**Hand-over after the customer visit: remote snow clearing**

The customer is a start-up that clears yards and pavements at night for housing estates. It needs a tracked snow plough robot, battery-driven and steered by joystick over radio, so that one operator can replace a gang with shovels. It wants its first machines working this winter, then 20 a year.

What they need:

- Push 1.5 kN of snow at walking pace. The snow always goes to the right, where the kerb is.
- Clear a path wider than the machine itself, yet pass a 1.4 m gap between bollards.
- The blade follows uneven ground. For travel it lifts at least 150 mm clear along its whole edge. They cross kerbs where these are dropped.
- Travel between sites at 15 km/h or more.
- Carry 500 kg of grit or salt on a flat deck no higher than 600 mm, because sacks are loaded by hand. It carries and ploughs on separate trips.
- Fit a trailer bed 2.5 m long, over a ramp that limits the empty machine to 400 kg.
- Tow their spreader, which has a coupling for a 50 mm ball to ISO 1103.
- Work at -25 °C in snow, slush and road salt.
- One charge should last an 8-hour shift of mixed work.
- The operator needs a live picture and light ahead. Passers-by need an amber beacon.
- A stop button on the machine, or a lost radio link, must halt the tracks and the blade's lift.

Money: they can pay for a machine that costs us about €22,000 to build. They have almost nothing for tooling before the first unit, and will accept plain looks for it. They do their own repairs with hand tools.

**Design reasoning**

**What the snow and the grit ask**

There are two load cases. Ploughing takes 1.5 kN on the blade. With a machine of about 360 kg and a rolling resistance of a tenth of its weight, the tracks must pull 1.5 + 0.35 = 1.85 kN.

Carrying puts 500 kg on the deck. The hard moment is a turn on bare asphalt. At a friction of 0.7, 8.5 kN of weight on a 636 mm contact length resists with 0.7 x 8.5 x 0.636 / 4 = 0.946 kN m. With the tracks 800 mm apart, that is 1.18 kN a track, or 1.6 kN with its share of rolling.

**A blade that throws one way**

A blade that swings could throw to either side, but it needs a turntable, a lock and a second actuator. The customer only throws right, so the blade is fixed. Its left end leads by 342 mm over a width of 1,265 mm, about 15 degrees. It is a cone, 0.37 m high at the left and 0.68 m at the right, where the snow collects. A press brake bumps it from 3 mm steel in shallow bends, so it needs no press tool in its own shape. A bolted edge of 6 mm wear steel takes the abrasion.

The blade hangs on two 25 mm pins close to the nose. If all 1.5 kN lands on the leading tip, the left pin takes 1.5 x (660 + 214) / 428 = 3.1 kN. On a bush 25 mm wide and 20 mm long that is 6 MPa.

**Lifting by a line, floating on its own weight**

A linear actuator could lift the blade, but it would also hold it rigid unless a slotted link gave it float. A winch gives float for nothing: with the line slack, the blade lies on the ground. The winch stands on the sloping nose, so it adds no length.

I allow 50 kg for the blade, with its centre at most 0.6 m from the pins: 50 x 9.81 x 0.6 = 294 N m. The line's lever is at least 0.46 m through the whole travel, so it needs 0.64 kN at most. A catalogue 9 kN winch, held to about 3.2 kN by its relay's current limit, has ample reserve. A sensor ends the lift at 22 degrees, and steel stops stand at 25.

**Two motors that don't fit end to end**

The simplest drive puts each motor in line with its track wheel. Gearbox, motor and brake are 82 + 135 + 48 = 265 mm long, so a pair needs 530 mm, and the hull is 524 mm wide inside. The motors therefore lie one behind the other, and roller chains of 44 and 70 links reach the two shafts. Chain, sprockets and flanged bearing units come from catalogues, which suits the price aim better than a special gearbox.

Each 48 V motor gives 8 N m rated. Through 6:1 and 15:25 that makes 80 N m, and I count on 75 after losses. At a radius of 70.5 mm, two tracks pull 2 x 75 / 0.0705 = 2.1 kN, against the 1.85 kN needed. The laden turn asks 1.6 kN x 0.0705 = 113 N m, within the 150 N m peak.

The track wheel overhangs its outer bearing by 159 mm. At peak torque, with the belt set to 1.06 kN, its two spans pull at most 1.06 + 3.19 = 4.25 kN, so the shaft bends with 676 N m. At 40 mm diameter that is 108 MPa in C45 steel. A stone in the track raises the pull to an estimated 6.5 kN, and so the stress to 6.5 / 4.25 x 108 = 165 MPa. The shaft is thinner elsewhere, where the moment falls; fatigue at its 25 mm seat must be worked out before release.

**Tracks under the load**

Each bought rubber belt runs round a beam of two 5 mm aluminium plates. Two rocking bogies hang in each beam and keep all eight road wheels of a track on the ground. The bogies' middle lies at y = 673 mm and the deck's at 671, so the grit loads all four about equally. With the machine's weight that averages 2.1 kN each. The raised blade shifts up to 0.49 kN x 1.29 m / 0.442 m / 2 = 0.7 kN from each rear bogie to the front one, which then carries 2.8 kN. Three 40 mm square tubes cross the hull and carry both beams, on M16 bolts in tube ends 20 mm thick. M12 bolts would have only a small estimated margin in a laden turn; M16 gives 157 / 84 = 1.9 times their clamping force. A spring behind each idler gives way when a stone enters the track.

**A steel box in flat clothes**

Moulded covers would need tools that 20 machines a year can't repay. The hull is laser-cut and folded steel, welded and powder-coated. Over it lie flat 2 mm aluminium panels, most of them on M6 screws alone, so a bent one is replaced with one key. Most round pieces are turned from steel, aluminium or acetal bar. The tyres are vulcanised onto their hubs in a small two-part mould; of the pieces we make, they alone need one.

The hull is closed against slush. Ploughing loses an estimated 0.6 kW inside it. Fans drive the air along the walls, and 2.5 m² at 10 W/m²K shed that at a rise of 24 K.

The deck lid is 5 mm aluminium on five welded ribs, with a rubber mat.

For ploughing, the deck takes four 25 kg steel plates as ballast. Two straps run through their hand holes, so that they can't slide away on ice, and hook on a folded steel rail on each fender's slope. The rails lie under screws of the cladding and stand no higher than the mat. A sideways jolt of 1 g puts the ballast's 0.98 kN on one rail, which bends it with at most 0.98 x 270 / 4 = 66 N m. In a strip of 25 x 3 mm that is 212 MPa, and S355 yields at 355. But on the 44-degree slope a level pull also bends it across its 3 mm: 0.98 x sin 44 x 270 / 4 = 46 N m, or 1,230 MPa. The rail fails and needs a thicker bar.

**Battery, wiring and stop**

The battery holds 48 V x 140 Ah = 6.7 kWh, weighs 62 kg and has a heater. A second one would take the machine past 400 kg. It sits on two rails across the cross tubes.

The lamps, beacon, camera and both aerials stand on an arch. Five leads run down its left leg and enter the hull through a sealed gland; the taller aerial's lead comes down on the right. The stop button interrupts the supply of the main contactor's coil, the winch relay and the brakes. The brakes close by spring.

**Building and opening it**

The hull is welded and coated first. Bearings, shafts, motors and chains follow. The track beams are built on the bench and bolted on, and each belt slides on from the side with its sprocket. Then come electrics, battery, cladding, winch, arch and blade, and the deck lid closes the hull. Ten screws free the lid for service. With a track and its beam off, a cover in the hull's side gives access to the motor bolts.

**Check against the brief**

- 1.5 kN push: to be tested. The motors pull 2.1 kN against 1.85 kN, but with up to 0.5 kN of blade lying on the ground, the empty machine needs a grip of up to 1.5 / 3.0 = 0.5 on snow, which is about where the tracks slip. So 100 kg of ballast is strapped on the deck after the ramp and taken off before grit is carried: 1.5 / 4.0 = 0.38, at the price of 0.1 kN more rolling. That asks 1.95 of the motors' 2.1 kN, so the push must be tested with the ballast on, once its rails are thicker.
- Snow to the right: met by the blade's shape; how cleanly it throws is to be tested.
- Path wider than the machine, 1.4 m gap: met. The blade with its end strap is 1.27 m wide, the drive wheels 1.06 m over their bolts.
- Following the ground: partly met. On the slack line the edge can drop 37 mm below the tracks' level at the right and 67 mm at the left, but the blade can't tilt sideways, so hollows across the path keep some snow. The customer must say if that is clean enough; a blade that also tilts needs another pivot, with its weight and cost.
- 150 mm lift: met, about 170 mm at the right end, the lower one, when the sensor trips.
- 15 km/h: met by calculation. 700 rpm at 70.5 mm gives 18.6 km/h.
- 500 kg on the deck: to be tested, above all in turns, once the stresses in lid, tubes and M16 joints are worked out.
- Deck height: met, 521 mm.
- 2.5 m bed: met, about 2.23 m with hitch and blade.
- 400 kg: the budget was 315 kg and the parts add up to an estimated 364 kg. With 9% in hand on an estimate, a pass isn't shown: suppliers' weights to be confirmed, machine to be weighed.
- 50 mm ball: met for the coupling's size; its swing on a ball that leans back 17 degrees must be worked out, and towing is to be tested.
- -25 °C, slush and salt: to be tested.
- 8-hour shift: missed for steady work. Full ploughing, with the ballast on, takes about 3.3 kW, so a charge lasts some two hours. Eight hours allow an average of 0.84 kW; mixed duty is to be tested. That leaves little room for ploughing, so we must ask the customer: can the machine charge between jobs, at 48 V x 25 A = 1.2 kW? An hour of that buys at most 1.2 / 3.3 = 0.4 hours of full ploughing.
- Picture, light and beacon: met, with a camera, two lamps and an amber beacon, but when laden neither the picture nor the light close ahead: 500 kg of grit at about 1.5 t/m³ stand 0.33 / (0.82 x 0.9) = 0.45 m high, and the camera hangs 0.4 m above the deck, the lamps 0.49 m. Camera and lamps must move up.
- Stop on button or lost radio: provided in the circuit, to be tested.
- €22,000: not costed, nor is the tyres' mould; both must be priced. Flat panels, folded sheet, chains and the catalogue winch serve it.
- First machines this winter: open; delivery times must be asked.
- Hand-tool repairs: bolted pieces allow them; changing pressed-in bearings is to be tried.

Some weak spots stay open. The blade has no trip spring, so it is for walking pace only; the shock of a hidden kerb has yet to be calculated. No drive presses it down, so it won't scrape hard ice; the customer must say if grit will do. The nose brackets hang 80 mm above the ground; we must ask how high the dropped kerbs are. The track beams' bolts must be tightened again after the trial run. The bolt on each track wheel's end clamps through an aluminium disc that overhangs the drum's bore, so it is tightened lightly and locked, to a torque still to be set by calculation.

design.py (build123d, millimetres) builds the pieces and their assembly, and ends with product, the parts list, where each made piece names the folder of its shop programs. Its other words: bodies: what moves as one, the first standing still; joins: how the copies of a body hold; joints: a tree, each at 0 in the pose drawn; stops: copies that meet at the end of a range; couples: gears, screws, belts and cables; springs: their two ends; cables: drawn only; order: each copy with the way it comes from, and how far; show: about six seconds of the product at work; digs: goes into the ground; carries: the load of its use; yearly: how many are made in a year; spec: the ratings, loads, sizes and flows of such a product; drives: what moves each axis; tools: tool points with their payload. Part 1 of 5:

FILE: design.py
"""Tracked snow plough robot: a welded steel hull in orange cladding, two rubber tracks driven at the rear
a lamp arch, and a one-way blade that a winch lifts. x is to its right, y forward, z up."""

import math
from collections import namedtuple
from itertools import combinations

from build123d import *


# ---------------------------------------------------------------- sizes

# Stock
SHEET, THICK_SHEET, PLATE, THICK_PLATE = 3, 4, 5, 8  # steel
PANEL = 2  # aluminium cladding
# Countersunk blind rivet nuts: hole, countersink, length as set, and thread at the far end
RIVET_NUTS = {4: (6, 7, 8, 4.5), 5: (7, 8, 9.5, 5.5), 6: (9, 10, 11.5, 6.5), 10: (13, 14.5, 17, 9)}
CLOSED_END = 7  # a closed one is so much longer
SEAM = 0.6  # each panel stops this far short of its facet's edge
PITCH = {3: 0.5, 4: 0.7, 5: 0.8, 6: 1, 8: 1.25, 10: 1.5, 12: 1.75, 16: 2}
CLEAR = {3: 3.2, 4: 4.5, 5: 5.5, 6: 6.6, 8: 9, 10: 11, 12: 13.5}

# Fenders, on the steel under the cladding
DECK_Z, CREASE_Z, SKIRT_Z, NOSE_Z = 513, 427, 380, 436
RECESS_X, SHOULDER_X, NOSE_CORNER_X, SIDE_X = 222, 409, 459, 498
FRONT_Y, NOSE_Y = 1130, 1333
CAP_X = 276  # inner edge of the rear skirt and of the nose front
SCREW_ROWS = [265 + 270 * k for k in range(4)]  # y of the cladding screws
REAR_ROW = 40
TOP_SCREW_X, SLOPE_SCREW_X, SKIRT_SCREW_Z = (250, 360), (421, 488), 400
LASHING_ROWS, LASHING_W, LASHING_GAP = SCREW_ROWS[1:3], 25, 10  # the ballast's rails, under the slopes' upper screws
RIB_Y = (150, 552, 1108)
CABLE_ENTRY = {1: (460, 97), -1: (456, 26)}  # x and y on the right and the left slope
CABLE_HOLE, GROMMET_BORE = 20, 11.5

# Hull
HULL_X = 265
INSIDE_X = HULL_X - SHEET
FLOOR_Z = 130
TOP_Z = DECK_Z - SHEET
NOSE_ANGLE = math.atan2(DECK_Z - NOSE_Z, NOSE_Y - FRONT_Y)
STERN_TOP, REAR_DECK_TOP = (3, 432), (210, TOP_Z)
FRONT_DECK_TOP = (FRONT_Y - SHEET * math.tan(NOSE_ANGLE / 2), TOP_Z)
BOW_TOP = (NOSE_Y - SHEET * math.sin(NOSE_ANGLE), NOSE_Z - SHEET * math.cos(NOSE_ANGLE))
KEEL = [(52, 272), (88, 198), (234, FLOOR_Z), (1233, FLOOR_Z)]  # the underside's bends, from stern to bow
LID_X, LID_Y, LID_T, LEDGE = 220, (218, 1124), 5, 24
LID_GAP, GASKET_T, MAT_T = 2, 3, 4  # the lid stops on its nuts' heads, with the foam squeezed by a third
LID_NUT_HEAD, LID_NUT_L = 13, 19
LID_RIB, LID_RIB_Y = (40, 20, 2), [370 + 170 * k for k in range(5)]  # width, height and wall
LID_SCREWS = [(s * (LID_X - LEDGE / 2), y) for s in (1, -1) for y in (236, 526, 816, 1106)]
LID_SCREWS += [(0, LID_Y[0] + LEDGE / 2), (0, LID_Y[1] - LEDGE / 2)]
TUBE, TUBE_R, TUBE_Y, TUBE_Z = 40, 4, (589, 757, 1012), 218  # cross tubes
TUBE_END, TUBE_END_T = 50, 20
RAIL_X, RAIL_W, RAIL_Y = 130, 30, (572, 1264)
RAIL_TOP = TUBE_Z + TUBE / 2 + THICK_PLATE
REAR_GLAND, FRONT_GLAND, GLAND_PLAY = (70, 415), (1230, 385), 0.2  # M20 and M12, in y and z
HATCH_X, HATCH_Y = 214, (10, 214)  # front deck, measured down its slope
DECK_SCREWS = [(s * 198, 202) for s in (1, -1)]
GRIP_AT, GRIP_L, GRIP_W, GRIP_RIM = (26, 114), 116, 28, 3
REAR_HATCH_SCREWS = [(x, y) for x in (-150, 150) for y in (18, 203)]
ISOLATOR_AT, STOP_BUTTON_AT, SOCKET_AT = (105, 135), (186, 135), (122, 74)  # on the rear deck, measured up its slope
SOCKET_SCREW_X = 43
NOSE_PANEL_H = 208
RING_X, RING_DOWN = 246, 22  # lashing rings, measured down the stern
HITCH_DOWN, HITCH_BOLT_X, HITCH_L, HITCH_PIN_AT = 134, 42, 108, 86
HITCH_ANGLE = (22, 20, 34)  # inside the stern: below and above the bolts, and its flange
HITCH_PIN_D, HITCH_PIN_L = 24, 64
BALL_D, BALL_FLAT_D, BALL_NECK_D, BALL_AT = 50, 18, 28, 32  # ISO 1103
SIDE_HATCH, SIDE_HATCH_CUT = (200, 164, 535, 332), 28  # y and z of two corners, and the cover's clipped corner
SIDE_SCREWS = [(y, z) for y in (235, 330, 425, 520) for z in (SIDE_HATCH[1] - LEDGE / 2, SIDE_HATCH[3] + LEDGE / 2)]
REAR_SCREW_Z, COVER_NOTCH_D = 270, 30  # the cover keeps clear of the outer bearing unit and of its lower bolt
SIDE_SCREWS += [(SIDE_HATCH[0] - LEDGE / 2, REAR_SCREW_Z), (SIDE_HATCH[2] + LEDGE / 2, sum(SIDE_HATCH[1::2]) / 2)]
DRAIN_Y = 367

# Tracks
TRACK_X, TRACK_W, BELT_T, LUG_H, TRACK_LINKS = 400, 200, 9, 16, 54
HORN_H, HORN_W, HORN_PLAY = 20, 8, 2  # the horns run between the side plates and the wheels
WINDOW_W, WINDOW_L = 28, 30
WHEEL_D, WHEEL_W, WHEEL_GAP = 125, 32, 48  # the gap is from the track's middle to a wheel's inner face
WHEEL_Z = BELT_T + LUG_H + WHEEL_D / 2
BOGIE_Y, BOGIE_HALF, BOGIE_SWING = (452, 894), 97, 12
ROLLER_Z, IDLER_Y = 251.5, 1193
DRUM_D, DRIVE_Y = 132, 133  # nine pitches of the track's cords go once round the drum
DRIVE_Z = ROLLER_Z + (WHEEL_D - DRUM_D) / 2
BEAM_GAP = 60  # between the two side plates of a track
BEAM_X = TRACK_X - BEAM_GAP / 2 - PLATE
HUB_D, HUB_MOUTH, HUB_HOLES, HUB_HOLE_D, HUB_HOLE_R, HUB_HOLE_DEPTH = 76, 34, 8, 9, 28.5, 5
TYRE_EDGE, HUB_EDGE = 3, 1
ROLLER_BOSS_D, ROLLER_RIM_D, ROLLER_DISH, ROLLER_EDGE = 58, 106, 7, 3
BEARING_BORE, BEARING_D, BEARING_W, BEARING_AT = 20, 47, 20.6, 5  # 3204-2RS
SEAT_D = 46.98  # N7, for the outer ring that turns
ROLLER_SEAT_D = 46.8  # in acetal, which still grips the ring at 50 C
CLIP_GROOVE_D, CLIP_GROOVE_W, CLIP_T = 49.5, 1.85, 1.75  # DIN 472 47 x 1.75
SHOULDER = WHEEL_GAP + BEARING_AT
AXLE_HALF = SHOULDER + BEARING_W - 0.6
JOURNAL_D, AXLE_D, AXLE_TAP = 20.01, 25.04, 29  # k6 in the bearings, a press fit in the idler block
COLLAR_D, SLEEVE_D, SLEEVE_BORE = 28, 24.96, 20.1
BOGIE_HUB_D, BOGIE_HUB_L, BOGIE_BORE, BOGIE_INSIDE = 45, 52, 32, 38
STOP_R, STOP_D, STOP_SPIGOT = 68, 16, 11.8
SPACER_D, SPACER_BORE, SPACER_SPIGOT, SPIGOT_L = 40, 16.5, 19.8, 4
SLACK, STRETCH, AXLE_SLOT = 20, 10, 26  # the idler's travel back and forward
PLATE_HALF, PLATE_NOSE = 40, 35  # the side plates' reach above and ahead of the idler's axle
# The recoil spring pushes the idler with 7 x 269 = 1.9 kN, for 1.06 kN in the belt. Over the bogies' whole swing the belt keeps 0.45 to 1.5 kN.
SPRING_D, SPRING_ROD, SPRING_FREE, SPRING_L, SPRING_RATE = 40, 20, 64, 57, 269  # ISO 10243
RECOIL, REBOUND = 12, 5  # its travel; the tension is right when the screw's head stands off the lug by the second
LUG_Y, TENSION_LUG_H, LUG_TAB, SEAT_T = 1044, 56, 24, 5
TENSION_L, TENSION_NUT_H, TENSION_BORE = 120, 6, 12.3
SPRING_Y = LUG_Y + THICK_PLATE
SEAT_Y = SPRING_Y + SPRING_L
BLOCK_L, BLOCK_H, BLOCK_W, BLOCK_BORE = 75, 40, 59.4, 25
BLOCK_TAIL = IDLER_Y - (SEAT_Y + SEAT_T + TENSION_NUT_H + SLACK)
GUIDE_Y, GUIDE_L, GUIDE_T, GUIDE_PLAY, GUIDE_SCREWS = IDLER_Y - 20, 60, 16, 0.2, 34

# Drive wheels
TEETH, SPROCKET_T, TOOTH_TIP_R = 9, 20, 81
FLANGE_D, FLANGE_T, BARREL_D, BARREL_HALF = 84, 12, 39.9, 36
DRUM_BORE, DRUM_L = 40, 81
# The screws clamp steel sleeves, not the acetal, and the sleeves drive the sprocket as pins
TIE_D, TIE_HOLE = 14, 14.1
DISC_D, DISC_T, DISC_RIM_D, DISC_BOSS_D, DISC_DISH, DISC_HOLE, WASHER_T = 215, 8, 186, 88, 2, 30.3, 5
INNER_DISC_HOLE = 38.5
BOLT_R = 30
DRUM_AT = SPROCKET_T / 2 + FLANGE_T
DRUM_NECK = WHEEL_GAP - DRUM_AT
DISC_AT = DRUM_AT + DRUM_L

# Drive train, inside the hull but for the shafts' outer ends
SHAFT_D, SHAFT_INNER_D, SHAFT_END_D, SHAFT_FROM = 39.99, 29.99, 24.98, 102  # h7 in the bearings
WHEEL_SEAT_D, SHAFT_NECK_D = 31.99, 38  # in the chain wheel, and through the inner drum
SHAFT_STEP_X, SHAFT_CONE, SHAFT_BLEND_R = (152, 196, 283), 20, 10  # each step is a cone with a rounded foot, at this x
SHAFT_FILLET_R, SHAFT_EDGE, HUB_CHAMFER = 2.5, 0.5, 3  # at the shoulder that the hub is drawn against
SHAFT_SHOULDER = TRACK_X - BARREL_HALF - SHAFT_FROM
SHAFT_L = TRACK_X + DISC_AT + DISC_T - 1 - SHAFT_FROM  # it ends short of the washer, which so clamps the wheel
HUB_BORE, HUB_KEY_L, KEY_W, KEY_H, KEY_DEPTH, KEYWAY_DEPTH, KEY_PLAY = 25, 50, 8, 7, 4, 3.3, 0.2  # DIN 6885
WHEEL_BORE, WHEEL_KEY_L, WHEEL_KEY_W, WHEEL_KEY_H, WHEEL_KEY_DEPTH = 32, 28, 10, 8, 5  # DIN 6885
# Oval flange bearing units: the housing, its insert, and the angle at which it is bolted on
BearingUnit = namedtuple("BearingUnit", "bolts length width flange height recess bore seat middle ring_w rim short reach grub grub_at tilt")
INNER_UNIT = BearingUnit(bolts=117, length=148, width=80, flange=14, height=31, recess=68, bore=30, seat=62, middle=18, ring_w=19,
                         rim=39.7, short=15.9, reach=40.2, grub=6, grub_at=35.2, tilt=-65)  # size 206
OUTER_UNIT = BearingUnit(bolts=144, length=175, width=100, flange=15, height=36, recess=86, bore=40, seat=80, middle=21, ring_w=21,
                         rim=51.8, short=19, reach=51.2, grub=8, grub_at=43.2, tilt=-55)  # size 208
UNIT_RECESS_L, DRIVER_HOLE = 5, 15
GRUB_L, GRUB_PITCH = 6, 1  # the outer unit's grub screws
SEAL_D, SEAL_W, CARRIER_D, CARRIER_BORE, CARRIER_L = 62, 7, 72, 55, 13
WALL_X, WALL_END_Y, SHELF_Z, WALL_FLANGE = 146, 548, 340, 38  # the two drive walls
WALL_TABS = [(158, 192), (349, 381), (512, WALL_END_Y)]  # between them the chains lie open to the deck
CHAIN_X, CHAIN_PITCH, CHAIN_ROLLER, WHEEL_TEETH, PINION_TEETH = 187, 12.7, 8.51, 25, 15  # 08B-1
CHAIN_LINKS = {1: 44, -1: 70}  # the right motor lies behind the left one
CHAIN_TOOTH_W, CHAIN_HUB_L = 7.2, 28
WHEEL_KEY_X = CHAIN_X - 11
MOTOR_PLATE, MOTOR_PLATE_BOLTS, NOTCH, MOTOR_SLIDE = 174, 140, 102, 10
JACK_OUT, JACK_LUG_W, JACK_LUG_H, JACK_L = 9, 20, 36, 35
GEAR_RATIO, GEAR_L, GEAR_BOLTS, GEAR_PILOT, GEAR_PILOT_L = 6, 82, 70, 70, 20
MOTOR_RPM = 7000
MOTOR_D, MOTOR_L, MOTOR_BOLTS, MOTOR_SHAFT = 150, 135, 102, 19
BRAKE_D, BRAKE_L, BRAKE_BOLT_R, RELEASE_L, RELEASE_ANGLE = 128, 48.4, 56, 112, -60
FAN, FAN_T, FAN_BORE, FAN_BOLTS = 120, 25, 116, 105
GEAR_X = WALL_X - PLATE

# Arch
ARCH_X, ARCH_TOP, ARCH_FLANGE, BAR_Z = 391, 1060, 38, 965
ARCH_FOOT_Z = DECK_Z + PANEL
ARCH_REAR, ARCH_FRONT = (16, 196), (289, 422)  # y of the legs' edges, at the foot and at the top
ARCH_WINDOWS, WINDOW_MARGINS, WINDOW_R = [(560, 768), (806, 966)], (52, 46), 16
ARCH_BOLT_X, ARCH_BOLT_Y = 369, (70, 200, 248)
BAR_X, BAR_SCREW_X, BAR_SCREW_Z = 384, 366, (990, 1036)
BRIDGE_X, BRIDGE_W = (-325, -120, 120, 325), 30
LAMP_X, LAMP_Z, BEACON_Y, CAMERA_Y = 300, 1011, 310, 284
BEACON_BOLT_R, CAMERA_BOLT_X = 46, 44
MAST_Y, MAST_Z, MAST_D = 322, (940, 1528), 22
MAST_PLATE = (248, 978, 338, 1052)  # y and z of two corners
MAST_CLIP_Z, MAST_CLIP_REACH, MAST_PLATE_SCREW_Y = (992, 1038), 26, 262
WHIP_Y, WHIP_OUT, WHIP_L = 300, 19, 290
WHIP_BRACKET_Y, WHIP_BRACKET_H, WHIP_SCREWS = (225, 320), 48, [(242, 1030), (296, 1030)]
LEG_CABLE_HOLES = [(278, 992), (62, 542)]
LEG_TIE_HOLES, LEG_TIE_D = [(143, 870), (97, 708)], 6

# Winch, measured on the front deck: across, down the slope and up from it
FRAME_TOP = THICK_PLATE - SHEET
HATCH_TOP = FRAME_TOP + PANEL
BASE_X, BASE_FOOT_X, BASE_Y, BASE_TOP = 167, 204, (30, 191), 65
BASE_BOLTS = [(s * 190, y) for s in (1, -1) for y in (52, 170)]
WINCH_X, WINCH_Y, WINCH_H, WINCH_BOLTS = -20, 130, 62, (124, 76)
WINCH_DRUM_D, WINCH_DRUM_L, LINE_D = 56, 72, 6
LINE_R = (WINCH_DRUM_D + LINE_D) / 2 + 2  # at which the line leaves the drum
WINCH_GLANDS = [(-112, 62), (-76, 62)]  # M16

# Blade: y and z from its pivot, with the edge on the floor
PIVOT_Y, PIVOT_Z = 1362, 138
BLADE_LIFT, BLADE_FLOAT, BLADE_RAISE = 11, -5, 25  # as it stands; lowest; highest
BLADE_X = (-655, 610)  # each pair is for the left and the right end
EDGE_Y, EDGE_FLAT = (765, 423), (115, 191)
LOWER_R, UPPER_R = (180, 336), (146, 287)
RAKE, BEND_STEP, LOWER_BENDS, UPPER_BENDS = 21, 14, 4, 7  # a cone, bumped on the press brake
BUMP_R, LIP_R = 105, 30  # of the round-nosed punches that press these shallow bends
LIP, LIP_ANGLE, LIP_HOLES, LIP_HOLE_D = 45, 20, 14, 9
EDGE_T, EDGE_W, EDGE_LEAD, EDGE_BEVEL, EDGE_LAND, EDGE_BOLTS = 6, 108, 30, 25, 1, 7
EDGE_BOLT_AT, EDGE_SINK = 72, 18  # up the slope from the edge; ISO 10642 M8
PUSH_X, PUSH_BOSS_R, RIB_H, MIDDLE_RIB_X = 212, 50, 20, -8
STIFFENER_Z = (222, 312)
PUSH_TOP = (369, 254)  # where the left push plate's upper edge ends
FIN_Y, FIN_T, FIN_TOP, FIN_ENDS = 373, 8, 464, (292, 450)
FIN_HOLES, FIN_HOLE_D, FIN_NOTCH_Z = [(196, 431), (-196, 272), (14, 380)], 9, 363
HOOK_HOLE_D, HOOK_R, HOOK_WIRE, HOOK_L, HOOK_BEND_R = 20, 18, 9, 78, 14.6
BRACE_AT, VENT_D = (85, 5), 4
BOSS_D, BOSS_L, BOSS_BORE, BOSS_OUT = 45, 25, 32, 220.5
PIN_D, PIN_L, PIN_HEAD_D, PIN_HEAD_T, PIN_FLATS = 24.96, 30, 38, 8, 32
PIN_HOLE, PIN_SPIGOT, PIN_SPIGOT_L = 18, 17.96, 4.5
BRACKET_X, BRACKET_W, BRACKET_BOLT_X, BRACKET_BOLTS = 225, 48, 248, (28, 68, 218)  # the bolts are measured down the bow
BRACKET_FRONT, BRACKET_DOWN = [(1410, 397), (1392, 80)], (8, 345)
BACKER_W, BACKER_T = 28, 10
SPARE_PIVOT = (1343, 183)
BLADE_STOP_L, BLADE_STOP_W, BLADE_STOP_T, BLADE_STOP_AT = 40, 20, 15, 90  # the last is measured along the push plates' upper edges
SENSOR_D, SENSOR_REACH, SENSOR_TRIP = 18, 160, 22  # the right push plate's edge passes its middle at this lift

# Electrics, all inside the hull
SHELF_X, SHELF_Y, SHELF_EAR = 154, (168, 574), 28
SHELF_TOP = SHELF_Z + SHEET
SHELF_SCREWS = [(s * 170, y) for s in (1, -1) for y in (365, 528)]
BATTERY, BATTERY_Y, BATTERY_FOOT = (370, 440, 235), 847, 24
CONTROLLER_X, CONTROLLER_Y, CONTROLLER_BOLTS = 90, 335, (76, 156)
BOARD, BOARD_T, BOARD_AT, BOARD_HOLES, STANDOFF_H = (110, 100), 2, (-91, 490), (100, 90), 10
# Units on two screws each: x, y, and the screws' spacing along x and y
CONTACTOR_AT, FUSE_AT, BRANCH_AT = (62, 480, 0, 68), (76, 552, 108, 0), (128, 480, 0, 68)
CHARGE_FUSE_AT = (-10, 526, 0, 68)
BUS_AT, CONVERTER_AT, RADIO_AT = (0, 367, 0, 84), (-80, 206, 96, 0), (68, 206, 120, 0)
WINCH_SUPPLY_AT, RELAY_AT = (0, 1166, 2 * RAIL_X, 0), (-RAIL_X, 1234, 0, 44)
UNIT_FOOT = 4
# The control board's plugs: x and y on the board
PLUGS = {"supply": (-37, -40), "stop": (-23, -40), "coil": (-10, -40), "right brake": (3, -40), "left brake": (16, -40), "winch": (32, -40),
         "radio": (-36, 40), "right CAN": (-21, 40), "left CAN": (-7, 40), "limit": (7, 40), "lights": (29, 40)}

# ---------------------------------------------------------------- helpers

ON_Z = (Align.CENTER, Align.CENTER, Align.MIN)
SIDES = (1, -1)


def sides_of(corners):
    return list(zip(corners, corners[1:] + corners[:1]))


def plane_of(corners):
    """The plane of a flat face whose corners run anticlockwise, seen from outside."""
    points = [Vector(p) for p in corners]
    normal = sum((p.cross(q) for p, q in sides_of(points)), Vector())
    return Plane(points[0], x_dir=points[1] - points[0], z_dir=normal)


def inset(corners, amounts):
    """The face with each side moved inward by its amount."""
    points, normal = [Vector(p) for p in corners], plane_of(corners).z_dir
    ways = [(q - p).normalized() for p, q in sides_of(points)]
    return [p + (ways[k] * amounts[k - 1] - ways[k - 1] * amounts[k]) / ways[k - 1].cross(ways[k]).dot(normal) for k, p in enumerate(points)]


def fold(thickness, radius, *faces):
    """A sheet behind flat faces, bent to an inside radius wherever two of them share a side. The first runs anticlockwise from outside."""
    faces, bends = [[Vector(p) for p in face] for face in faces], []

    def shared(i, j):
        for a, (p, q) in enumerate(sides_of(faces[i])):
            for b, (u, v) in enumerate(sides_of(faces[j])):
                way = (q - p).normalized()
                if (u - p).cross(way).length + (v - p).cross(way).length < 1e-3 and 0 < ((u + v) / 2 - p).dot(way) < (q - p).length:
                    return a, b, way, (v - u).dot(way)

    setbacks = [[0] * len(face) for face in faces]
    for i, j in combinations(range(len(faces)), 2):
        if shared(i, j):
            if shared(i, j)[3] > 0:
                faces[j].reverse()
            a, b, way, _ = shared(i, j)
            first, second = plane_of(faces[i]).z_dir, plane_of(faces[j]).z_dir
            angle = math.atan2(first.cross(second).dot(way), first.dot(second))
            setbacks[i][a] = setbacks[j][b] = (radius + thickness * (angle > 0)) * math.tan(abs(angle) / 2)
            bends.append((i, j, a, b, way, first, angle))
    flats = [inset(face, back) for face, back in zip(faces, setbacks)]
    solids = [Solid.extrude(Face(Wire.make_polygon(flat)), plane_of(flat).z_dir * -thickness) for flat in flats]
    for i, j, a, b, way, normal, angle in bends:
        (p, q), (u, v) = sides_of(flats[i])[a], sides_of(flats[j])[b]
        p, q = p + way * max(0, (v - p).dot(way)), q + way * min(0, (u - q).dot(way))
        strip = Face(Wire.make_polygon([p, q, q - normal * thickness, p - normal * thickness]))
        axis = Axis(p - normal * (radius + thickness), way) if angle > 0 else Axis(p + normal * radius, -way)
        solids.append(Solid.revolve(strip, math.degrees(abs(angle)), axis))
    return solids[0].fuse(*solids[1:], tol=1e-4).clean()


def strip(line, x0, x1):
    """The faces of a sheet that runs along a line of (y, z), from x0 to x1."""
    return [[(x0, *a), (x1, *a), (x1, *b), (x0, *b)] for a, b in zip(line, line[1:])]


def half_section(*points):
    """The section of a round piece, as (radius, z), to be revolved about z."""
    with BuildSketch(Plane.XZ) as section:
        Polygon(*points, align=None)
    return section.sketch


def holes(places, d, depth=12):
    with Locations(*places):
        Hole(d / 2, depth)


def nut_seats(places, d, sheet):
    """Holes for countersunk rivet nuts; each place lies on the sheet and faces out of it."""
    hole, sink = RIVET_NUTS[d][:2]
    with Locations(*places):
        CounterSinkHole(hole / 2, sink / 2, sheet + 1, counter_sink_angle=90)


def circles(points, d):
    with Locations(*points):
        Circle(d / 2, mode=Mode.SUBTRACT)


def window(x0, y0, x1, y1, radius):
    with Locations(((x0 + x1) / 2, (y0 + y1) / 2)):
        RectangleRounded(abs(x1 - x0), abs(y1 - y0), radius, mode=Mode.SUBTRACT)


def polar(r, angle, centre=(0, 0)):
    return (centre[0] + r * math.cos(math.radians(angle)), centre[1] + r * math.sin(math.radians(angle)))


def ring_of(r, count, start=0):
    return [polar(r, start + 360 * k / count) for k in range(count)]


def grid_of(w, h):
    return [(a * w / 2, b * h / 2) for a in SIDES for b in SIDES]


def toward(a, b, distance):
    """The point that lies a distance from a, on the way to b."""
    return tuple(p + (q - p) * distance / math.dist(a, b) for p, q in zip(a, b))


def belt_round(wheels, grow=0):
    """The runs of a belt round wheels (x, y, radius), taken anticlockwise: for each wheel, its centre, the belt's radius, the angle where the belt meets it, and its wrap."""
    normals = [math.degrees(math.atan2(b[1] - a[1], b[0] - a[0]) - math.acos((a[2] - b[2]) / math.dist(a[:2], b[:2]))) for a, b in sides_of(wheels)]
    return [(wheel[:2], wheel[2] + grow, normals[k - 1], (normals[k] - normals[k - 1]) % 360) for k, wheel in enumerate(wheels)]


def belt_face(wheels, grow=0):
    """The face that such a belt encloses."""
    arcs = [[polar(r, start + wrap * f, centre) for f in (0, 0.5, 1)] for centre, r, start, wrap in belt_round(wheels, grow)]
    return Face(Wire([edge for a, b in sides_of(arcs) for edge in (Edge.make_three_point_arc(*a), Edge.make_line(a[2], b[0]))]))


def along_x(x, y, z, way=1, turn=90):
    """A place whose z runs across the robot and whose x points up, or at an angle above the way ahead."""
    return Location(Plane((x, y, z), x_dir=(0, *polar(1, turn)), z_dir=(way, 0, 0)))


def upright(x):
    """The place of a plate that is drawn in (y, z), with its left face at x."""
    return Location(Plane.YZ.offset(x))


def across(y):
    """The place of a plate that is drawn in (x, z), with its front face at y."""
    return Location(Plane.XZ.offset(-y))


def flip(v):
    return Vector(-v.X, v.Y, v.Z)


def other_side(place):
    plane = Plane(place)
    return Location(Plane(flip(plane.origin), x_dir=flip(plane.x_dir), z_dir=flip(plane.z_dir)))


def both(*places):
    """The places on the right, then their mirror images on the left."""
    return [*places, *map(other_side, places)]


def turned_over(place, thickness):
    """The place of a flat piece on the right, and of the same piece, turned over, on the left."""
    plane = Plane(place)
    return [place, Location(Plane(flip(plane.origin + plane.z_dir * thickness), x_dir=flip(plane.x_dir), z_dir=-flip(plane.z_dir)))]


def slope(a, b):
    """A place on the sheet that runs from a to b, each (y, z): its y runs along it, its z out of it."""
    return Location(Plane((0, *a), x_dir=(1, 0, 0), z_dir=(0, a[1] - b[1], b[0] - a[0])))


def on_face(corners, x=None, y=None, z=None, lift=0):
    """A place on a face, from two of its coordinates."""
    plane, given = plane_of(corners), (x, y, z)
    way, start = Vector(*(v is None for v in given)), Vector(*(v or 0 for v in given))
    point = start + way * ((plane.origin - start).dot(plane.z_dir) / way.dot(plane.z_dir))
    return Location(Plane(point + plane.z_dir * lift, x_dir=plane.x_dir, z_dir=plane.z_dir))


def under(place, depth):
    """The place that faces the other way, a depth below: a nut's."""
    return place * Pos(0, 0, -depth) * Rot(180, 0, 0)


def two_screws(unit):
    x, y, dx, dy = unit
    return [(x + s * dx / 2, y + s * dy / 2) for s in SIDES]


# ---------------------------------------------------------------- faces and places

NOSE_CORNER_Z = NOSE_Z - (NOSE_CORNER_X - SHOULDER_X) * (DECK_Z - CREASE_Z) / (SIDE_X - SHOULDER_X)
FENDER_LINE = [(RECESS_X, DECK_Z), (SHOULDER_X, DECK_Z), (SIDE_X, CREASE_Z), (SIDE_X, SKIRT_Z)]


def fender_faces(y0, y1):
    return [[(a[0], y0, a[1]), (b[0], y0, b[1]), (b[0], y1, b[1]), (a[0], y1, a[1])] for a, b in zip(FENDER_LINE, FENDER_LINE[1:])]


FACETS = dict(zip(("top", "slope", "skirt"), fender_faces(0, FRONT_Y))) | {
    "nose top": [(RECESS_X, FRONT_Y, DECK_Z), (SHOULDER_X, FRONT_Y, DECK_Z), (SHOULDER_X, NOSE_Y, NOSE_Z), (RECESS_X, NOSE_Y, NOSE_Z)],
    "corner": [(SHOULDER_X, FRONT_Y, DECK_Z), (SIDE_X, FRONT_Y, CREASE_Z), (NOSE_CORNER_X, NOSE_Y, NOSE_CORNER_Z), (SHOULDER_X, NOSE_Y, NOSE_Z)],
    "nose skirt": [(SIDE_X, FRONT_Y, SKIRT_Z), (NOSE_CORNER_X, NOSE_Y, SKIRT_Z), (NOSE_CORNER_X, NOSE_Y, NOSE_CORNER_Z), (SIDE_X, FRONT_Y, CREASE_Z)],
    "nose front": [(CAP_X, NOSE_Y, NOSE_Z), (SHOULDER_X, NOSE_Y, NOSE_Z), (NOSE_CORNER_X, NOSE_Y, NOSE_CORNER_Z), (NOSE_CORNER_X, NOSE_Y, SKIRT_Z),
                   (CAP_X, NOSE_Y, SKIRT_Z)],
    "rear cap": [(RECESS_X, 0, CREASE_Z), (SIDE_X, 0, CREASE_Z), (SHOULDER_X, 0, DECK_Z), (RECESS_X, 0, DECK_Z)],
    "rear skirt": [(CAP_X + 6, 0, SKIRT_Z), (SIDE_X, 0, SKIRT_Z), (SIDE_X, 0, CREASE_Z), (CAP_X, 0, CREASE_Z)],
}
PANEL_HOLES = {
    "top": [(TOP_SCREW_X[0], 24, None)] + [(x, y, None) for x in TOP_SCREW_X for y in SCREW_ROWS if x < ARCH_X - ARCH_FLANGE or y > ARCH_FRONT[0]],
    "slope": [(x, y, None) for x in SLOPE_SCREW_X for y in (REAR_ROW, *SCREW_ROWS)] + [(SLOPE_SCREW_X[1], 168, None)],
    "skirt": [(None, y, SKIRT_SCREW_Z) for y in (REAR_ROW, *SCREW_ROWS)],
    "nose top": [(x, y, None) for x in (TOP_SCREW_X[0], 371) for y in (1157, 1306)],
    "corner": [(427, 1158, None), (476, 1158, None), (432, 1298, None)],
    "nose skirt": [(None, 1150, SKIRT_SCREW_Z), (None, 1250, 391)],
    "nose front": [(x, None, 403) for x in (298, 388)],
    "rear cap": [(TOP_SCREW_X[0], None, 485), (TOP_SCREW_X[0], None, 452), (400, None, 485), (438, None, 450)],
    "rear skirt": [(x, None, 403) for x in (304, 464)],
}


def screw_places(*facets, lift=0):
    return [on_face(FACETS[name], *at, lift=lift) for name in facets for at in PANEL_HOLES[name]]


def over_hull(place):
    return abs(place.position.X) < HULL_X and place.position.Y > REAR_DECK_TOP[0]


def panel_places(name):
    return turned_over(Location(plane_of(FACETS[name])), PANEL)


def chain_radius(teeth):
    return CHAIN_PITCH / 2 / math.sin(math.pi / teeth)


def chain_centres(links):
    """The distance between the two shafts at which a chain of so many links is taut."""
    centres = links * CHAIN_PITCH / 3
    for _ in range(20):
        a = math.asin((chain_radius(WHEEL_TEETH) - chain_radius(PINION_TEETH)) / centres)
        centres = (links - WHEEL_TEETH * (0.5 + a / math.pi) - PINION_TEETH * (0.5 - a / math.pi)) * CHAIN_PITCH / 2 / math.cos(a)
    return centres


def chain_pins(links):
    """Each pin as (y, z) from the drive shaft, from the top of the chain wheel backward, and the angle of one on the pinion."""
    centres, pins, seated = chain_centres(links), [], 0
    wheels = belt_round([(0, 0, chain_radius(WHEEL_TEETH)), (centres, 0, chain_radius(PINION_TEETH))])
    step = (90 - wheels[0][2]) % (360 / WHEEL_TEETH) * WHEEL_TEETH / 360
    for (centre, r, start, wrap), (after, r_after, start_after, _), teeth in zip(wheels, wheels[::-1], (WHEEL_TEETH, PINION_TEETH)):
        while step < wrap * teeth / 360:
            seated = start + step * 360 / teeth
            pins.append(polar(r, seated, centre))
            step += 1
        step -= wrap * teeth / 360
        a, b = polar(r, start + wrap, centre), polar(r_after, start_after, after)
        while step < math.dist(a, b) / CHAIN_PITCH:
            pins.append(toward(a, b, step * CHAIN_PITCH))
            step += 1
        step -= math.dist(a, b) / CHAIN_PITCH
    return pins, seated


MOTOR_Y = {s: DRIVE_Y + chain_centres(CHAIN_LINKS[s]) for s in SIDES}
REAR_DECK, FRONT_DECK = slope(STERN_TOP, REAR_DECK_TOP), slope((FRONT_Y, DECK_Z), (NOSE_Y, NOSE_Z))
STERN, BOW = slope(KEEL[0], STERN_TOP) * Pos(0, math.dist(KEEL[0], STERN_TOP)), slope(BOW_TOP, KEEL[-1])
HULL_OUTLINE = [STERN_TOP, *KEEL, BOW_TOP, FRONT_DECK_TOP, REAR_DECK_TOP]
HULL_INSIDE = [(p.X, p.Y) for p in inset(HULL_OUTLINE, [SHEET] * len(HULL_OUTLINE))]
INNER_UNIT_HOLES, OUTER_UNIT_HOLES = [[polar(s * size.bolts / 2, size.tilt, (DRIVE_Y, DRIVE_Z)) for s in SIDES] for size in (INNER_UNIT, OUTER_UNIT)]
BLADE = Pos(0, PIVOT_Y, PIVOT_Z) * Rot(BLADE_LIFT, 0, 0)
WINCH = FRONT_DECK * Pos(WINCH_X, WINCH_Y, BASE_TOP)

# ---------------------------------------------------------------- hull: one MIG weldment


def make_hull_tub():
    line = [toward(STERN_TOP, KEEL[0], SHEET + 0.03), *KEEL, toward(BOW_TOP, KEEL[-1], SHEET + 0.03)]
    with BuildPart() as tub:
        add(fold(SHEET, SHEET, *strip(line[::-1], -INSIDE_X, INSIDE_X)))
        holes([STERN * Pos(s * x, -down) for s in SIDES for x, down in ((RING_X, RING_DOWN), (HITCH_BOLT_X, HITCH_DOWN))], CLEAR[10])
        holes([BOW * Pos(s * BRACKET_BOLT_X, down) for s in SIDES for down in BRACKET_BOLTS], CLEAR[10])
        holes([(0, DRAIN_Y, FLOOR_Z)], CABLE_HOLE)
    return tub.part


def make_hull_top():
    with BuildPart() as top:
        add(fold(SHEET, SHEET, *strip([STERN_TOP, REAR_DECK_TOP, FRONT_DECK_TOP, BOW_TOP], -INSIDE_X, INSIDE_X)))
        for place, half, y0, y1 in ((Pos(0, 0, TOP_Z), LID_X - LEDGE, LID_Y[0] + LEDGE, LID_Y[1] - LEDGE), (REAR_DECK, 208, 35, 186),
                                    (FRONT_DECK, 172, 26, 190)):
            with BuildSketch(Plane(place)):  # the three hatchways
                with Locations((0, (y0 + y1) / 2)):
                    RectangleRounded(2 * half, y1 - y0, 10)
            extrude(amount=8, both=True, mode=Mode.SUBTRACT)
        holes([Pos(x, y, TOP_Z) for x, y in LID_SCREWS], RIVET_NUTS[6][0])
        nut_seats([REAR_DECK * Pos(at) for at in REAR_HATCH_SCREWS], 4, SHEET)
        holes([FRONT_DECK * Pos(at) for at in BASE_BOLTS], CLEAR[10])
        holes(both(*filter(over_hull, screw_places("top", "nose top"))), 14)
    return top.part


def make_hull_side():
    with BuildPart() as side:
        with BuildSketch() as sketch:
            Polygon(*HULL_OUTLINE[:-1], (SHEET, TOP_Z), align=None)
            fillet(sketch.vertices().filter_by(lambda v: v.Y < KEEL[0][1] + 1 or abs(v.X - FRONT_DECK_TOP[0]) < 1), 2 * SHEET)
            with Locations(*[(y, TUBE_Z) for y in TUBE_Y]):
                RectangleRounded(TUBE + 0.3, TUBE + 0.3, TUBE_R, mode=Mode.SUBTRACT)
            circles([(DRIVE_Y, DRIVE_Z)], CARRIER_D + 0.3)
            circles(OUTER_UNIT_HOLES, CLEAR[12])
            # A driver passes here to the inner bearing's screws; the outer bearing's flange, bedded in sealant, then closes the holes
            circles(INNER_UNIT_HOLES, DRIVER_HOLE)
            window(*SIDE_HATCH, 10)
            circles(SIDE_SCREWS, RIVET_NUTS[6][0])
            circles([REAR_GLAND], 20 + GLAND_PLAY)
            circles([FRONT_GLAND], 12 + GLAND_PLAY)
        extrude(amount=SHEET)
    return side.part


def cover_outline():
    y0, z0, y1, z1 = [at + s * LEDGE for at, s in zip(SIDE_HATCH, (-1, -1, 1, 1))]
    with BuildSketch(mode=Mode.PRIVATE) as outline:
        Polygon((y0 + 2 * SIDE_HATCH_CUT, z0), (y1, z0), (y1, z1), (y0, z1), (y0, z0 + SIDE_HATCH_CUT), align=None)
        fillet(outline.vertices(), 12)
        circles(OUTER_UNIT_HOLES[:1], COVER_NOTCH_D)
        fillet(outline.vertices().filter_by(lambda v: v.X < y0 + 1).sort_by_distance(OUTER_UNIT_HOLES[0])[:2], 2)
    return outline.sketch


def make_chain_cover():
    """Closes the hatch to the motor's bolts, and gives the chain bay's heat to the snow that the track throws."""
    with BuildPart() as cover:
        extrude(cover_outline(), amount=SHEET)
        holes(SIDE_SCREWS, CLEAR[6])
    return cover.part


def make_chain_cover_gasket():
    with BuildPart() as gasket:
        with BuildSketch():
            add(cover_outline())
            window(*SIDE_HATCH, 10)
            circles(SIDE_SCREWS, LID_NUT_HEAD + 1)
        extrude(amount=GASKET_T)
    return gasket.part


def tube_section():
    with BuildSketch(mode=Mode.PRIVATE) as section:
        RectangleRounded(TUBE, TUBE, TUBE_R)
        RectangleRounded(TUBE - 2 * SHEET, TUBE - 2 * SHEET, TUBE_R - SHEET, mode=Mode.SUBTRACT)
    return section.sketch


def make_cross_tube():
    with BuildPart() as tube:
        extrude(tube_section(), amount=BEAM_X - TUBE_END_T, both=True)
    return tube.part


def make_tube_end():
    with BuildPart() as end:
        with BuildSketch():
            RectangleRounded(TUBE_END, TUBE_END, 6)
            circles([(0, 0)], 16)
        extrude(amount=TUBE_END_T)
    return end.part


def make_battery_rail():
    with BuildPart() as rail:
        with BuildSketch():
            with Locations((0, sum(RAIL_Y) / 2)):
                RectangleRounded(RAIL_W, RAIL_Y[1] - RAIL_Y[0], 3)
            circles([(0, BATTERY_Y + s * (BATTERY[1] + BATTERY_FOOT) / 2) for s in SIDES], 8)
            circles([(0, WINCH_SUPPLY_AT[1])] + [(0, y) for _, y in two_screws(RELAY_AT)], 5)
        extrude(amount=THICK_PLATE)
    return rail.part


def drive_wall(side):
    """Carries a drive shaft's inner bearing, its motor, the other motor's fan and the shelf."""
    start, flange_from = toward(HULL_INSIDE[1], HULL_INSIDE[0], 80), WALL_TABS[0][0]
    line = [(flange_from, SHELF_Z), (WALL_END_Y, SHELF_Z), (WALL_END_Y, FLOOR_Z + SHEET), *HULL_INSIDE[3:0:-1], start,
            (flange_from, SHELF_Z - 3 * THICK_SHEET)]
    tabs = [strip([(y0, SHELF_Z), (y1, SHELF_Z)], WALL_X, WALL_X + WALL_FLANGE)[0] for y0, y1 in WALL_TABS]
    with BuildPart() as wall:
        add(fold(THICK_SHEET, THICK_SHEET, [(WALL_X, *p) for p in line], *tabs))
        with BuildSketch(Plane.YZ.offset(WALL_X)):
            with Locations((MOTOR_Y[side], DRIVE_Z + NOTCH / 2)):
                RectangleRounded(NOTCH, 2 * NOTCH, 10)  # the gearbox drops in here
            with Locations(*[(MOTOR_Y[side] + y, DRIVE_Z + z) for y, z in grid_of(MOTOR_PLATE_BOLTS, MOTOR_PLATE_BOLTS)]):
                SlotCenterToCenter(MOTOR_SLIDE, CLEAR[10])
            with Locations((MOTOR_Y[-side], DRIVE_Z)):
                Circle(FAN_BORE / 2)
            with Locations(*HULL_INSIDE[1:4]):
                Circle(6)  # water runs through at the bends
        extrude(amount=WALL_FLANGE + 1, mode=Mode.SUBTRACT)
        holes([along_x(WALL_X, DRIVE_Y, DRIVE_Z)], 45)
        holes([along_x(WALL_X, *at) for at in INNER_UNIT_HOLES], CLEAR[12])
        holes([along_x(WALL_X, MOTOR_Y[-side] + y, DRIVE_Z + z) for y, z in grid_of(FAN_BOLTS, FAN_BOLTS)], 4)
        nut_seats([Pos(x, y, SHELF_Z) for x, y in SHELF_SCREWS if x > 0], 6, THICK_SHEET)
        if side < 0:
            mirror(about=Plane.YZ, mode=Mode.REPLACE)
    return wall.part


def make_drive_wall_right():
    return drive_wall(1)


def make_drive_wall_left():
    return drive_wall(-1)


def make_jack_lug():
    """Stands on a drive wall; its screw pushes the gearbox by its neck, to tighten the chain."""
    with BuildPart() as lug:
        with BuildSketch():
            Rectangle(JACK_LUG_W, JACK_LUG_H, align=(Align.MIN, Align.CENTER))
            circles([(JACK_OUT, 0)], 8)
        extrude(amount=THICK_PLATE)
    return lug.part


def make_bracket_backer():
    with BuildPart() as backer:
        with BuildSketch():
            with Locations((0, (BRACKET_BOLTS[0] + BRACKET_BOLTS[-1]) / 2 + 10)):
                RectangleRounded(BACKER_W, BRACKET_BOLTS[-1] - BRACKET_BOLTS[0] + 56, 3)
            circles([(0, down) for down in BRACKET_BOLTS], 10)
        extrude(amount=BACKER_T)
    return backer.part


def make_winch_frame():
    with BuildPart() as frame:
        with BuildSketch():
            with Locations((0, sum(HATCH_Y) / 2)):
                RectangleRounded(2 * HATCH_X - 8, HATCH_Y[1] - HATCH_Y[0] - 6, 5)
            window(-172, 26, 172, 198, 10)
            circles(BASE_BOLTS, 8)
            circles(DECK_SCREWS, 4)
        extrude(amount=THICK_PLATE)
    return frame.part


def fender(side):
    with BuildPart() as body:
        add(fold(SHEET, SHEET, *fender_faces(SHEET, FRONT_Y - SHEET * math.sin(NOSE_ANGLE) - 0.02)))
        for a, b in zip(SCREW_ROWS, SCREW_ROWS[1:]):  # lightening windows under the cladding
            for facet, x, width in (("top", 335, 106), ("slope", (SHOULDER_X + SIDE_X) / 2, 80)):
                with BuildSketch(Plane(on_face(FACETS[facet], x, (a + b) / 2))):
                    RectangleRounded(width, b - a - 54, 15)
                extrude(amount=-SHEET, mode=Mode.SUBTRACT)
        nut_seats(screw_places("top", "slope", "skirt"), 6, SHEET)
        holes([Pos(ARCH_BOLT_X, y, DECK_Z) for y in ARCH_BOLT_Y], CLEAR[8])
        holes([on_face(FACETS["slope"], *CABLE_ENTRY[side])], CABLE_HOLE + 8)
        if side < 0:
            mirror(about=Plane.YZ, mode=Mode.REPLACE)
    return body.part


def make_fender_right():
    return fender(1)


def make_fender_left():
    return fender(-1)


def fender_nose(side):
    low, low_front, high_front, high = FACETS["nose skirt"]
    skirt = [low, toward(low, low_front, 140), toward(high, high_front, 142), high]
    front = [(x, NOSE_Y, z) for x, z in ((CAP_X, NOSE_Z), (SHOULDER_X - 8, NOSE_Z), (SHOULDER_X - 8, SKIRT_Z), (CAP_X, SKIRT_Z))]
    with BuildPart() as nose:
        add(fold(SHEET, SHEET, FACETS["nose top"], FACETS["corner"], skirt, front))
        nut_seats(screw_places("nose top", "corner", "nose skirt", "nose front"), 6, SHEET)
        if side < 0:
            mirror(about=Plane.YZ, mode=Mode.REPLACE)
    return nose.part


def make_fender_nose_right():
    return fender_nose(1)


def make_fender_nose_left():
    return fender_nose(-1)

def make_fender_end():
    with BuildPart() as end:
        with BuildSketch() as sketch:
            Polygon((RECESS_X, STERN_TOP[1]), (HULL_X, STERN_TOP[1]), (CAP_X + 6, SKIRT_Z), *FENDER_LINE[::-1], align=None)
            fillet(sketch.vertices().filter_by(lambda v: v.X > SHOULDER_X - 1 and v.Y > SKIRT_Z + 1), 2 * SHEET)
        extrude(amount=SHEET)
        seats = [Pos(x, z, SHEET) for name in ("rear cap", "rear skirt") for x, _, z in PANEL_HOLES[name]]
        nut_seats(seats + [under(seat, SHEET) for seat in seats], 6, SHEET)  # on both faces: it is turned over for the left
    return end.part


def make_fender_rib():
    outline = [(HULL_X, SKIRT_Z - 20), (HULL_X + 25, SKIRT_Z - 20), (SHOULDER_X, CREASE_Z), (SIDE_X - 25, SKIRT_Z + 5), (SIDE_X, SKIRT_Z + 5),
               *FENDER_LINE[2:0:-1], (HULL_X, DECK_Z)]
    with BuildPart() as rib:
        with BuildSketch() as sketch:
            Polygon(*inset(outline, [0, 0, 0, 0, SHEET, SHEET, SHEET, 0]), align=None)
            fillet(sketch.vertices().filter_by(lambda v: v.X > HULL_X + 1 and v.Y > SKIRT_Z + 6), 8)
            circles([(330, 450)], 60)
        extrude(amount=SHEET)
    return rib.part


def make_cheek():
    with BuildPart() as cheek:
        with BuildSketch():
            tip = toward(REAR_DECK_TOP, STERN_TOP, 10)
            Polygon(STERN_TOP, tip, (tip[0], TOP_Z), (SHEET, TOP_Z), align=None)
        extrude(amount=SHEET)
    return cheek.part


# ---------------------------------------------------------------- cladding and deck


def panel(name, more=()):
    """A flat panel for a facet; more lists further holes as (place, diameter)."""
    plane = plane_of(FACETS[name])
    flat = lambda point: tuple(plane.to_local_coords(Vector(point)))[:2]
    with BuildPart() as sheet:
        with BuildSketch() as sketch:
            Polygon(*map(flat, inset(FACETS[name], [SEAM] * len(FACETS[name]))), align=None)
            fillet(sketch.vertices(), 1)
            for place, d in [(place, CLEAR[6]) for place in screw_places(name)] + list(more):
                circles([flat(place.position)], d)
        extrude(amount=PANEL)
    return sheet.part


def make_top_panel():
    return panel("top", [(Pos(ARCH_BOLT_X, y, DECK_Z), CLEAR[8]) for y in ARCH_BOLT_Y])


def make_slope_panel_right():
    return panel("slope", [(on_face(FACETS["slope"], *CABLE_ENTRY[1]), CABLE_HOLE)])


def make_slope_panel_left():
    return panel("slope", [(on_face(FACETS["slope"], *CABLE_ENTRY[-1]), CABLE_HOLE)])


def make_lashing_rail():
    """The ballast's straps hook on it. It lies under two of the slope's screws, and stands no higher than the deck's mat."""
    half = (LASHING_ROWS[1] - LASHING_ROWS[0]) / 2
    line = [(half + 12, SHEET), (half - 12, SHEET), (half - 12 - LASHING_GAP, SHEET + LASHING_GAP)]
    with BuildPart() as rail:
        add(fold(SHEET, SHEET, *strip([(-y, z) for y, z in line] + line[::-1], -LASHING_W / 2, LASHING_W / 2)))
        holes([(0, s * half, SHEET) for s in SIDES], CLEAR[6])
    return rail.part


def make_skirt_panel():
    return panel("skirt")


def make_nose_top_panel():
    return panel("nose top")


def make_corner_panel():
    return panel("corner")


def make_nose_skirt_panel():
    return panel("nose skirt")


def make_nose_front_panel():
    return panel("nose front")


def make_rear_cap_panel():
    return panel("rear cap")


def make_rear_skirt_panel():
    return panel("rear skirt")


def make_bow_panel():
    with BuildPart() as sheet:
        with BuildSketch():
            with Locations((0, NOSE_PANEL_H / 2 + 2)):
                RectangleRounded(2 * BRACKET_X - 2, NOSE_PANEL_H, 2)
        extrude(amount=PANEL)
    return sheet.part


def make_front_deck_panel():
    with BuildPart() as sheet:
        with BuildSketch():
            with Locations((0, sum(HATCH_Y) / 2)):
                RectangleRounded(2 * HATCH_X, HATCH_Y[1] - HATCH_Y[0], 3)
            circles(BASE_BOLTS, CLEAR[8])
            circles(DECK_SCREWS, CLEAR[4])
            circles(WINCH_GLANDS, 16 + GLAND_PLAY)
            with Locations(GRIP_AT):
                RectangleRounded(GRIP_L - 2 * GRIP_RIM + 0.4, GRIP_W - 2 * GRIP_RIM + 0.4, 3, mode=Mode.SUBTRACT)
        extrude(amount=PANEL)
    return sheet.part


def make_rear_deck_panel():
    length = math.dist(STERN_TOP, REAR_DECK_TOP)
    with BuildPart() as sheet:
        with BuildSketch():
            with Locations((0, length / 2)):
                RectangleRounded(2 * LID_X, length, 2)
            circles(REAR_HATCH_SCREWS, CLEAR[4])
            circles([ISOLATOR_AT, STOP_BUTTON_AT], 22.3)  # IEC 60947-5-1, 22 mm
            with Locations(SOCKET_AT):
                RectangleRounded(61, 27, 3, mode=Mode.SUBTRACT)
        extrude(amount=PANEL)
        nut_seats([Pos(SOCKET_AT[0] + s * SOCKET_SCREW_X, SOCKET_AT[1], PANEL) for s in SIDES], 4, PANEL)
    return sheet.part


def lid_outline(margin=0):
    with Locations((0, sum(LID_Y) / 2)):
        RectangleRounded(2 * (LID_X - margin), LID_Y[1] - LID_Y[0] - 2 * margin, 6)


def make_lid_gasket():
    with BuildPart() as gasket:
        with BuildSketch():
            lid_outline()
            window(LEDGE - LID_X, LID_Y[0] + LEDGE, LID_X - LEDGE, LID_Y[1] - LEDGE, 10)
            circles(LID_SCREWS, LID_NUT_HEAD + 1)
        extrude(amount=GASKET_T)
    return gasket.part


def make_deck_lid():
    with BuildPart() as lid:
        with BuildSketch():
            lid_outline()
            circles(LID_SCREWS, CLEAR[6])
        extrude(amount=LID_T)
    return lid.part


def make_lid_rib():
    """Under the rated load on 200 x 200 the ribbed lid sags 1.5 of the 17 that it stands above the battery's posts."""
    width, height, wall = LID_RIB
    with BuildPart() as rib:
        with BuildSketch():
            Rectangle(width, height)
            Rectangle(width - 2 * wall, height - 2 * wall, mode=Mode.SUBTRACT)
        extrude(amount=LID_X - LEDGE - 3, both=True)
    return rib.part


def make_deck_mat():
    with BuildPart() as mat:
        with BuildSketch():
            lid_outline(1)
            circles(LID_SCREWS, 13)
        extrude(amount=MAT_T)
    return mat.part


def make_hitch_plate():
    with BuildPart() as plate:
        with BuildSketch():
            RectangleRounded(2 * HITCH_BOLT_X + 32, 60, 6)
            circles([(s * HITCH_BOLT_X, 0) for s in SIDES], CLEAR[10])
        extrude(amount=THICK_PLATE)
    return plate.part


def make_hitch_angle():
    """Leads the hitch's pull from the stern into the drive walls."""
    below, above, flange = HITCH_ANGLE
    with BuildPart() as angle:
        add(fold(THICK_SHEET, THICK_SHEET, *strip([(-below, 0), (above, 0), (above, -flange)], -WALL_X, WALL_X)))
        holes([(s * HITCH_BOLT_X, 0) for s in SIDES], CLEAR[10])
    return angle.part


def make_hitch_tube():
    with BuildPart() as tube:
        extrude(tube_section(), amount=HITCH_L)
        holes([Pos(0, 0, HITCH_PIN_AT) * Rot(90, 0, 0)], HITCH_PIN_D, TUBE)
    return tube.part


def make_hitch_pin():
    r, neck, ball = HITCH_PIN_D / 2 - 0.1, BALL_NECK_D / 2, BALL_D / 2
    low, high = [(at, BALL_AT + s * math.sqrt(ball ** 2 - at ** 2)) for at, s in ((neck, -1), (BALL_FLAT_D / 2, 1))]
    with BuildPart() as pin:
        with BuildSketch(Plane.XZ) as section:
            with BuildLine():
                Polyline(high, (0, high[1]), (0, -HITCH_PIN_L), (r - 3, -HITCH_PIN_L), (r, 3 - HITCH_PIN_L), (r, 0), (neck, 0), low)
                ThreePointArc(low, (ball, BALL_AT), high)
            make_face()
            fillet(section.vertices().sort_by_distance(low)[0], 3)
        revolve(axis=Axis.Z)
    return pin.part


# ---------------------------------------------------------------- tracks and running gear

TRACK_WHEELS = [(DRIVE_Y, DRIVE_Z, DRUM_D / 2), (BOGIE_Y[0] - BOGIE_HALF, WHEEL_Z, WHEEL_D / 2), (BOGIE_Y[1] + BOGIE_HALF, WHEEL_Z, WHEEL_D / 2),
                (IDLER_Y, ROLLER_Z, WHEEL_D / 2)]


def track_places(shift):
    """One place a pitch on the cords in the belt's middle, from the top of the drive wheel on; y points out of the loop."""
    wheels = belt_round(TRACK_WHEELS, BELT_T / 2)
    runs = [(polar(r, start + wrap, centre), polar(b[1], b[2], b[0])) for (centre, r, start, wrap), b in sides_of(wheels)]
    pitch = (sum(math.radians(wrap) * r for _, r, _, wrap in wheels) + sum(math.dist(*run) for run in runs)) / TRACK_LINKS
    places, step = [], shift * pitch
    for (centre, r, start, wrap), run in zip(wheels, runs):
        while step < math.radians(wrap) * r:
            angle = start + math.degrees(step / r)
            places.append(Location(polar(r, angle, centre), angle - 90))
            step += pitch
        step -= math.radians(wrap) * r
        while step < math.dist(*run) - 1e-6:
            places.append(Location(toward(*run, step), start + wrap - 90))
            step += pitch
        step -= math.dist(*run)
    return places


def make_track():
    """A corded rubber belt: tread bars outside, guide horns inside, and a row of windows with a steel clip between each two."""
    bars, gaps, half = track_places(0.5), track_places(0), BELT_T / 2
    tread = [(-9, 2), (9, 2), (4.5, half + LUG_H), (-4.5, half + LUG_H)]
    horn = [(-15, 0), (-8, -half - HORN_H), (8, -half - HORN_H), (15, 0)]
    clip = [(-8, 2), (8, 2), (7, half + 5), (-7, half + 5)]
    edge, lane = TRACK_W / 2, WHEEL_GAP - HORN_PLAY
    rows = [(tread, bars[0::2], [(-edge, -62), (-50, -20), (20, 50), (62, edge)]),
            (tread, bars[1::2], [(-edge, -80), (-68, -20), (20, 68), (80, edge)]),
            (horn, bars, [(-lane, HORN_W - lane), (lane - HORN_W, lane)]), (clip, bars, [(-17, 17)])]
    with BuildPart() as track:
        with BuildSketch():
            add(belt_face(TRACK_WHEELS, BELT_T))
            add(belt_face(TRACK_WHEELS), mode=Mode.SUBTRACT)
        extrude(amount=edge, both=True)
        with Locations(*gaps):
            Box(WINDOW_L, 3 * BELT_T, WINDOW_W, mode=Mode.SUBTRACT)
        add([Solid.extrude(place * Pos(0, 0, a) * Face(Wire.make_polygon(shape)), (0, 0, b - a)) for shape, places, lanes in rows for place in places
             for a, b in lanes])
    return track.part


GUIDE_HOLES = [(s * GUIDE_SCREWS / 2, 0) for s in SIDES]
GUIDE_Z = [ROLLER_Z + s * (BLOCK_H / 2 + GUIDE_PLAY + GUIDE_T / 2) for s in SIDES]


def make_side_plate():
    top, chin, low, arm, nose = ROLLER_Z + PLATE_HALF, ROLLER_Z - PLATE_HALF, 165, 194, IDLER_Y + PLATE_NOSE
    with BuildPart() as plate:
        with BuildSketch() as sketch:
            Polygon((320, 200), (368, low), (905, low), (955, 146), (1002, arm), (1100, arm),
                    (nose - 27, chin), (nose, ROLLER_Z - 16), (nose, ROLLER_Z + 16), (nose - 27, top), (350, top), (320, top - 30), align=None)
            fillet(sketch.vertices(), 12)
            circles([(y, ROLLER_Z) for y in BOGIE_Y], BEARING_BORE + 0.3)
            circles([(y, ROLLER_Z - STOP_R) for y in BOGIE_Y], STOP_SPIGOT + 0.3)
            circles([(y, TUBE_Z) for y in TUBE_Y], SPACER_SPIGOT + 0.3)
            circles([(GUIDE_Y + y, z) for y, _ in GUIDE_HOLES for z in GUIDE_Z], CLEAR[8])
            with Locations((IDLER_Y + (STRETCH - SLACK) / 2, ROLLER_Z)):
                SlotOverall(SLACK + STRETCH + AXLE_D + 0.06, AXLE_SLOT, mode=Mode.SUBTRACT)
            with Locations((LUG_Y + THICK_PLATE / 2, ROLLER_Z)):
                Rectangle(THICK_PLATE + 0.2, LUG_TAB + 0.2, mode=Mode.SUBTRACT)
        extrude(amount=PLATE)
    return plate.part


def make_guide_bar():
    """One above and one below the idler block, set to it with a feeler gauge: they guide it, and tie the two side plates together."""
    with BuildPart() as bar:
        Box(GUIDE_L, GUIDE_T, BEAM_GAP)
        holes(GUIDE_HOLES, 8, BEAM_GAP)
    return bar.part


def make_beam_spacer():
    """The beam bolt clamps it to the cross tube's end; its wide seats carry the track's side load in a turn."""
    half, r, spigot, bore = BEAM_GAP / 2, SPACER_D / 2, SPACER_SPIGOT / 2, SPACER_BORE / 2
    with BuildPart() as spacer:
        revolve(half_section((bore, 0), (r, 0), (r, half), (spigot, half), (spigot, half + SPIGOT_L - 0.5), (spigot - 0.5, half + SPIGOT_L),
                             (bore, half + SPIGOT_L)), Axis.Z)
        mirror(about=Plane.XY)
    return spacer.part


def make_stop_pin():
    half, r, spigot = BEAM_GAP / 2, STOP_D / 2, STOP_SPIGOT / 2
    with BuildPart() as pin:
        revolve(half_section((0, 0), (r, 0), (r, half), (spigot, half), (spigot, half + SPIGOT_L - 0.5), (spigot - 0.5, half + SPIGOT_L),
                             (0, half + SPIGOT_L)), Axis.Z)
        mirror(about=Plane.XY)
    return pin.part


def sleeve(d, bore, length):
    with BuildPart() as tube:
        Cylinder(d / 2, length, align=ON_Z)
        Hole(bore / 2)
        chamfer(tube.edges().filter_by(GeomType.CIRCLE), 0.5)
    return tube.part


def make_pivot_sleeve():
    return sleeve(SLEEVE_D, SLEEVE_BORE, BEAM_GAP)


def make_collar():
    return sleeve(COLLAR_D, SLEEVE_BORE, SHOULDER - BEAM_GAP / 2 - PLATE)


def make_bogie_hub():
    return sleeve(BOGIE_HUB_D, BOGIE_BORE, BOGIE_HUB_L)
